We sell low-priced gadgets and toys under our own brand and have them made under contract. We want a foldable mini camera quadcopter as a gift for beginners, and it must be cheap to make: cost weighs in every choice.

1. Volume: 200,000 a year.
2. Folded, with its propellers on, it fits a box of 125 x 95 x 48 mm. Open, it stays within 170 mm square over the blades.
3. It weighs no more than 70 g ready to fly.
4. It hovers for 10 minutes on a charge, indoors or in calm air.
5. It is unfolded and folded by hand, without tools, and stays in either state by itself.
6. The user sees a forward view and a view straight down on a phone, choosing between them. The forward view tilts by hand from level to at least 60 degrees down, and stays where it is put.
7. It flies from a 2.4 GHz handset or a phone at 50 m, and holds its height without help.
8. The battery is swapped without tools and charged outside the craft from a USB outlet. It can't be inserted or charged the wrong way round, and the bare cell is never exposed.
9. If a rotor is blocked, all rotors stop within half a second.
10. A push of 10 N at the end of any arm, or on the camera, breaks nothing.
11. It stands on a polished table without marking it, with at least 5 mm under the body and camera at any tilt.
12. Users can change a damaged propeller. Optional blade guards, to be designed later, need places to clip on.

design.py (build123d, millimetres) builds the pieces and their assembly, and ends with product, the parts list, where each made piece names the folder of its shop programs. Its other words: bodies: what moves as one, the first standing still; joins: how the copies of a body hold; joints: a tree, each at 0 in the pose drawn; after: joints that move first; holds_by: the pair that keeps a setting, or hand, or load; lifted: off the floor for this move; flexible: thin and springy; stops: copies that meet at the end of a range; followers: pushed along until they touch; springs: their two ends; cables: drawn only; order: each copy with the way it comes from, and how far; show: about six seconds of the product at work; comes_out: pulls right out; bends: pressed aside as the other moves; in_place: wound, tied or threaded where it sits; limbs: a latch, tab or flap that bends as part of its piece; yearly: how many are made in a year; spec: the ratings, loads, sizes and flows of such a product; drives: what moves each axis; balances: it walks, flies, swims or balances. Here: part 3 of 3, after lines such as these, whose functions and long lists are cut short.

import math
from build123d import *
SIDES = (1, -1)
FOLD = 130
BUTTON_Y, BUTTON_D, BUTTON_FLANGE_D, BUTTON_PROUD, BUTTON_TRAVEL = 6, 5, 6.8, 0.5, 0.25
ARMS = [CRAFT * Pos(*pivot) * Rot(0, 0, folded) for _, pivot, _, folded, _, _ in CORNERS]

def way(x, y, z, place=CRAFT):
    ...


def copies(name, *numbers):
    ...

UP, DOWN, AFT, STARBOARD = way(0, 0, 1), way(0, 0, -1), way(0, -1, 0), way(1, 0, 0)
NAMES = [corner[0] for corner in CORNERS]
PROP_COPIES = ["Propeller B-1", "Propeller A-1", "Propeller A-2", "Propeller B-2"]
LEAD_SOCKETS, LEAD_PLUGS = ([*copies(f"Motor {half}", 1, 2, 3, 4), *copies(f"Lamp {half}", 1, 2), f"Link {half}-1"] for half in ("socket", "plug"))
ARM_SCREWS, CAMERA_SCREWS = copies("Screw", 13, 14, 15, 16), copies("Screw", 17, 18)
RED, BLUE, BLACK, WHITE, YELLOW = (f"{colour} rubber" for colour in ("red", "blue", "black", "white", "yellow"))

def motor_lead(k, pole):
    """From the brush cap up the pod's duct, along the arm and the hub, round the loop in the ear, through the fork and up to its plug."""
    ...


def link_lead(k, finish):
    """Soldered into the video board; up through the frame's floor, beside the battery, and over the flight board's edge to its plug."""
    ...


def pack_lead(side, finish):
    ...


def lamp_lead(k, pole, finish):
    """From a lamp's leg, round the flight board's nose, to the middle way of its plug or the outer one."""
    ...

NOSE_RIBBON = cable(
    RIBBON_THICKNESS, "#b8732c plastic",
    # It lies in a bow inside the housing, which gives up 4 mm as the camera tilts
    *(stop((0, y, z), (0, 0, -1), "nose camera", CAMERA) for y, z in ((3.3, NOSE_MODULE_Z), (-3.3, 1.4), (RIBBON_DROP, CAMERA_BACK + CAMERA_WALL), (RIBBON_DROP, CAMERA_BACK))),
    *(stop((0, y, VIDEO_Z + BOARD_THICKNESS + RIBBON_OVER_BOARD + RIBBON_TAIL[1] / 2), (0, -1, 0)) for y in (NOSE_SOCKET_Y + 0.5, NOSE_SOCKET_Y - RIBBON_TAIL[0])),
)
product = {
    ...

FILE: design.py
    # Rails: battery, 3.7 V, 4.9 A in hover and 11 A at peak, from the cell through its protection board, two AWG 22 leads, socket and plug to the flight board;
    #   switched battery, 3.7 V and 0.5 A, from Q5, which the power key latches; 3 V and 50 mA from U5 of the flight board;
    #   3.3 V and 0.35 A for the video board from the buck-boost converter U6, down to 2.4 V in; 2.8 V and 30 mA, 1.2 V and 40 mA from the video board's U2 and U3.
    # The pack is charged out of the craft, through its keyed socket, by a USB lead with the charger in its plug.
    # Motors, up to 2.4 A each at full throttle and 2.6 A at peak: rear right, rear left, front right and front left on Q1 to Q4, each by two leads through its arm and a plug.
    #   A shunt under each switch gives the controller that motor's current: it holds it to 2.6 A, and to 1.5 A in the mean over 20 s, which guards the winding and the pod.
    # Head lamps, 15 mA each: Q7, by two leads and a plug. Inertial sensor and barometer: I2C, on the flight board.
    # Cameras: JPEG over one parallel bus of the video board, by their ribbons. Video board: supply and serial line, by four leads and a plug.
    # Stop: the handset's stop command, the power key, a lost signal or a blocked rotor (at the 2.6 A limit for 0.3 s) turns Q1 to Q4 off, and their pull-downs keep them so.
    "cables": [
        *(motor_lead(k, pole) for k in range(4) for pole in range(2)),
        *map(pack_lead, SIDES, (RED, BLACK)),
        *map(link_lead, range(4), (YELLOW, WHITE, BLACK, RED)),
        *(lamp_lead(k, pole, finish) for k in range(2) for pole, finish in enumerate((BLACK, RED))),
        NOSE_RIBBON,
    ],
    "order": [
        *(
            {"group": f"{name} detent", "steps": [{"put": [f"Detent plunger-{k}"]}, {"put": [f"Detent spring-{k}"], "from": way(1, 0, 0, ARMS[k - 1]), "travel": 7}]}
            for k, name in enumerate(NAMES, 1)
        ),
        *(
            {"group": f"{name} arm", "steps": [
                {"put": [f"Arm bottom-{k}"]},
                {"put": [f"Motor can-{k}", f"Motor shaft-{k}"], "from": UP, "travel": 15},
                {"put": [f"@{name} detent"], "from": UP, "travel": 5},
                {"put": [f"Arm top-{k}"], "from": UP, "travel": 16},
                {"put": [ARM_SCREWS[k - 1]], "from": UP, "travel": 6},
                {"put": [f"Foot-{k}"], "from": DOWN, "travel": 6},
            ]}
            for k, name in enumerate(NAMES, 1)
        ),
        {"group": "camera", "steps": [
            {"put": ["Camera front-1"]},
            {"put": ["Nose camera-1", "Nose camera lens-1"], "from": AFT, "travel": 12},
            {"put": ["Camera back-1"], "from": AFT, "travel": 8},
            {"put": CAMERA_SCREWS, "from": AFT, "travel": 12},
        ]},
        # The belly camera is locked in its socket while the board lies loose; the link's leads are soldered in then too
        {"group": "video board", "steps": [
            {"put": ["Video board-1"]},
            {"put": ["Ribbon socket-1"], "from": UP, "travel": 5},
            {"put": ["Ribbon socket-2", "Camera tape-1"], "from": DOWN, "travel": 5},
            {"put": ["Belly camera-1", "Belly camera lens-1", "Belly camera ribbon-1"], "from": AFT, "travel": 26},
        ]},
        # The nose camera's ribbon is locked from above, in the open cover
        {"group": "belly", "steps": [
            {"put": ["Belly cover-1"]},
            {"put": ["@video board"], "from": UP, "travel": 14},
            {"put": ["Video aerial-1"], "in_place": "threaded"},
            {"put": copies("Screw", 11, 12), "from": UP, "travel": 8},
            {"put": ["@camera"], "from": UP, "travel": 12},
        ]},
        {"group": "flight board", "steps": [
            {"put": ["Flight board-1"]},
            {"put": ["Power switch-1", "Switch plunger-1", *LEAD_SOCKETS], "from": UP, "travel": 5},
            {"put": ["Battery plug-1"], "from": DOWN, "travel": 5},
            {"put": ["Control aerial-1"], "from": UP, "travel": 5},
        ]},
        {"group": "top", "steps": [
            {"put": ["Upper shell-1"]},
            {"put": ["Power button-1", "Tail lens-1", "Barometer pad-1"], "from": DOWN, "travel": 14},
        ]},
        {"group": "battery", "steps": [
            {"put": ["Battery tray-1"]},
            {"put": ["Cell-1", "Cell protection board-1"], "from": UP, "travel": 12},
            {"put": ["Battery socket-1"], "from": UP, "travel": 6},
            {"put": ["Battery lid-1"], "from": UP, "travel": 5},
        ]},
        {"put": ["Lower frame-1"]},
        {"put": copies("Friction pad", 1, 2), "from": DOWN, "travel": 8},
        {"put": ["@belly"], "from": DOWN, "travel": 16},  # the link's plug goes up through its slot
        {"put": copies("Screw", 5, 6, 7, 8), "from": UP, "travel": 18},
        {"put": copies("Head lamp", 1, 2), "from": UP, "travel": 8},
        {"put": ["@flight board"], "from": UP, "travel": 12},
        {"put": copies("Screw", 9, 10), "from": UP, "travel": 8},
        *({"put": [f"@{name} arm"], "from": UP, "travel": 45} for name in NAMES),
        {"put": LEAD_PLUGS, "from": UP, "travel": 3},  # with the shell off, which carries no lead
        {"put": ["@top"], "from": UP, "travel": 18},
        {"put": copies("Screw", 1, 2, 3, 4), "from": UP, "travel": 12},
        {"put": ["@battery"], "from": AFT, "travel": 70},
        *({"put": [prop], "from": UP, "travel": 8} for prop in PROP_COPIES),
    ],
    "show": [
        {"move": {f"{name} fold": FOLD for name in NAMES[:2]}, "seconds": 1},
        {"move": {f"{name} fold": FOLD for name in NAMES[2:]}, "seconds": 1},
        {"move": {"power button": BUTTON_TRAVEL}, "seconds": 0.2},
        {"move": {"power button": 0}, "light": True, "seconds": 0.2},
        {"move": {f"{name} rotor": 1440 for name in NAMES}, "seconds": 1.6, "steady": True},
        {"move": {"camera tilt": 60, **{f"{name} rotor": 3240 for name in NAMES}}, "seconds": 2, "steady": True},
    ],
    "spec": {"grams": 54, "volts": 3.7, "watts": 17, "run_hours": 0.17, "rpm": 28000, "use": "toy",
             "loads": [{"joint": joint, "newtons": 10} for joint in ("rear right fold", "front right fold", "camera tilt")]},
}
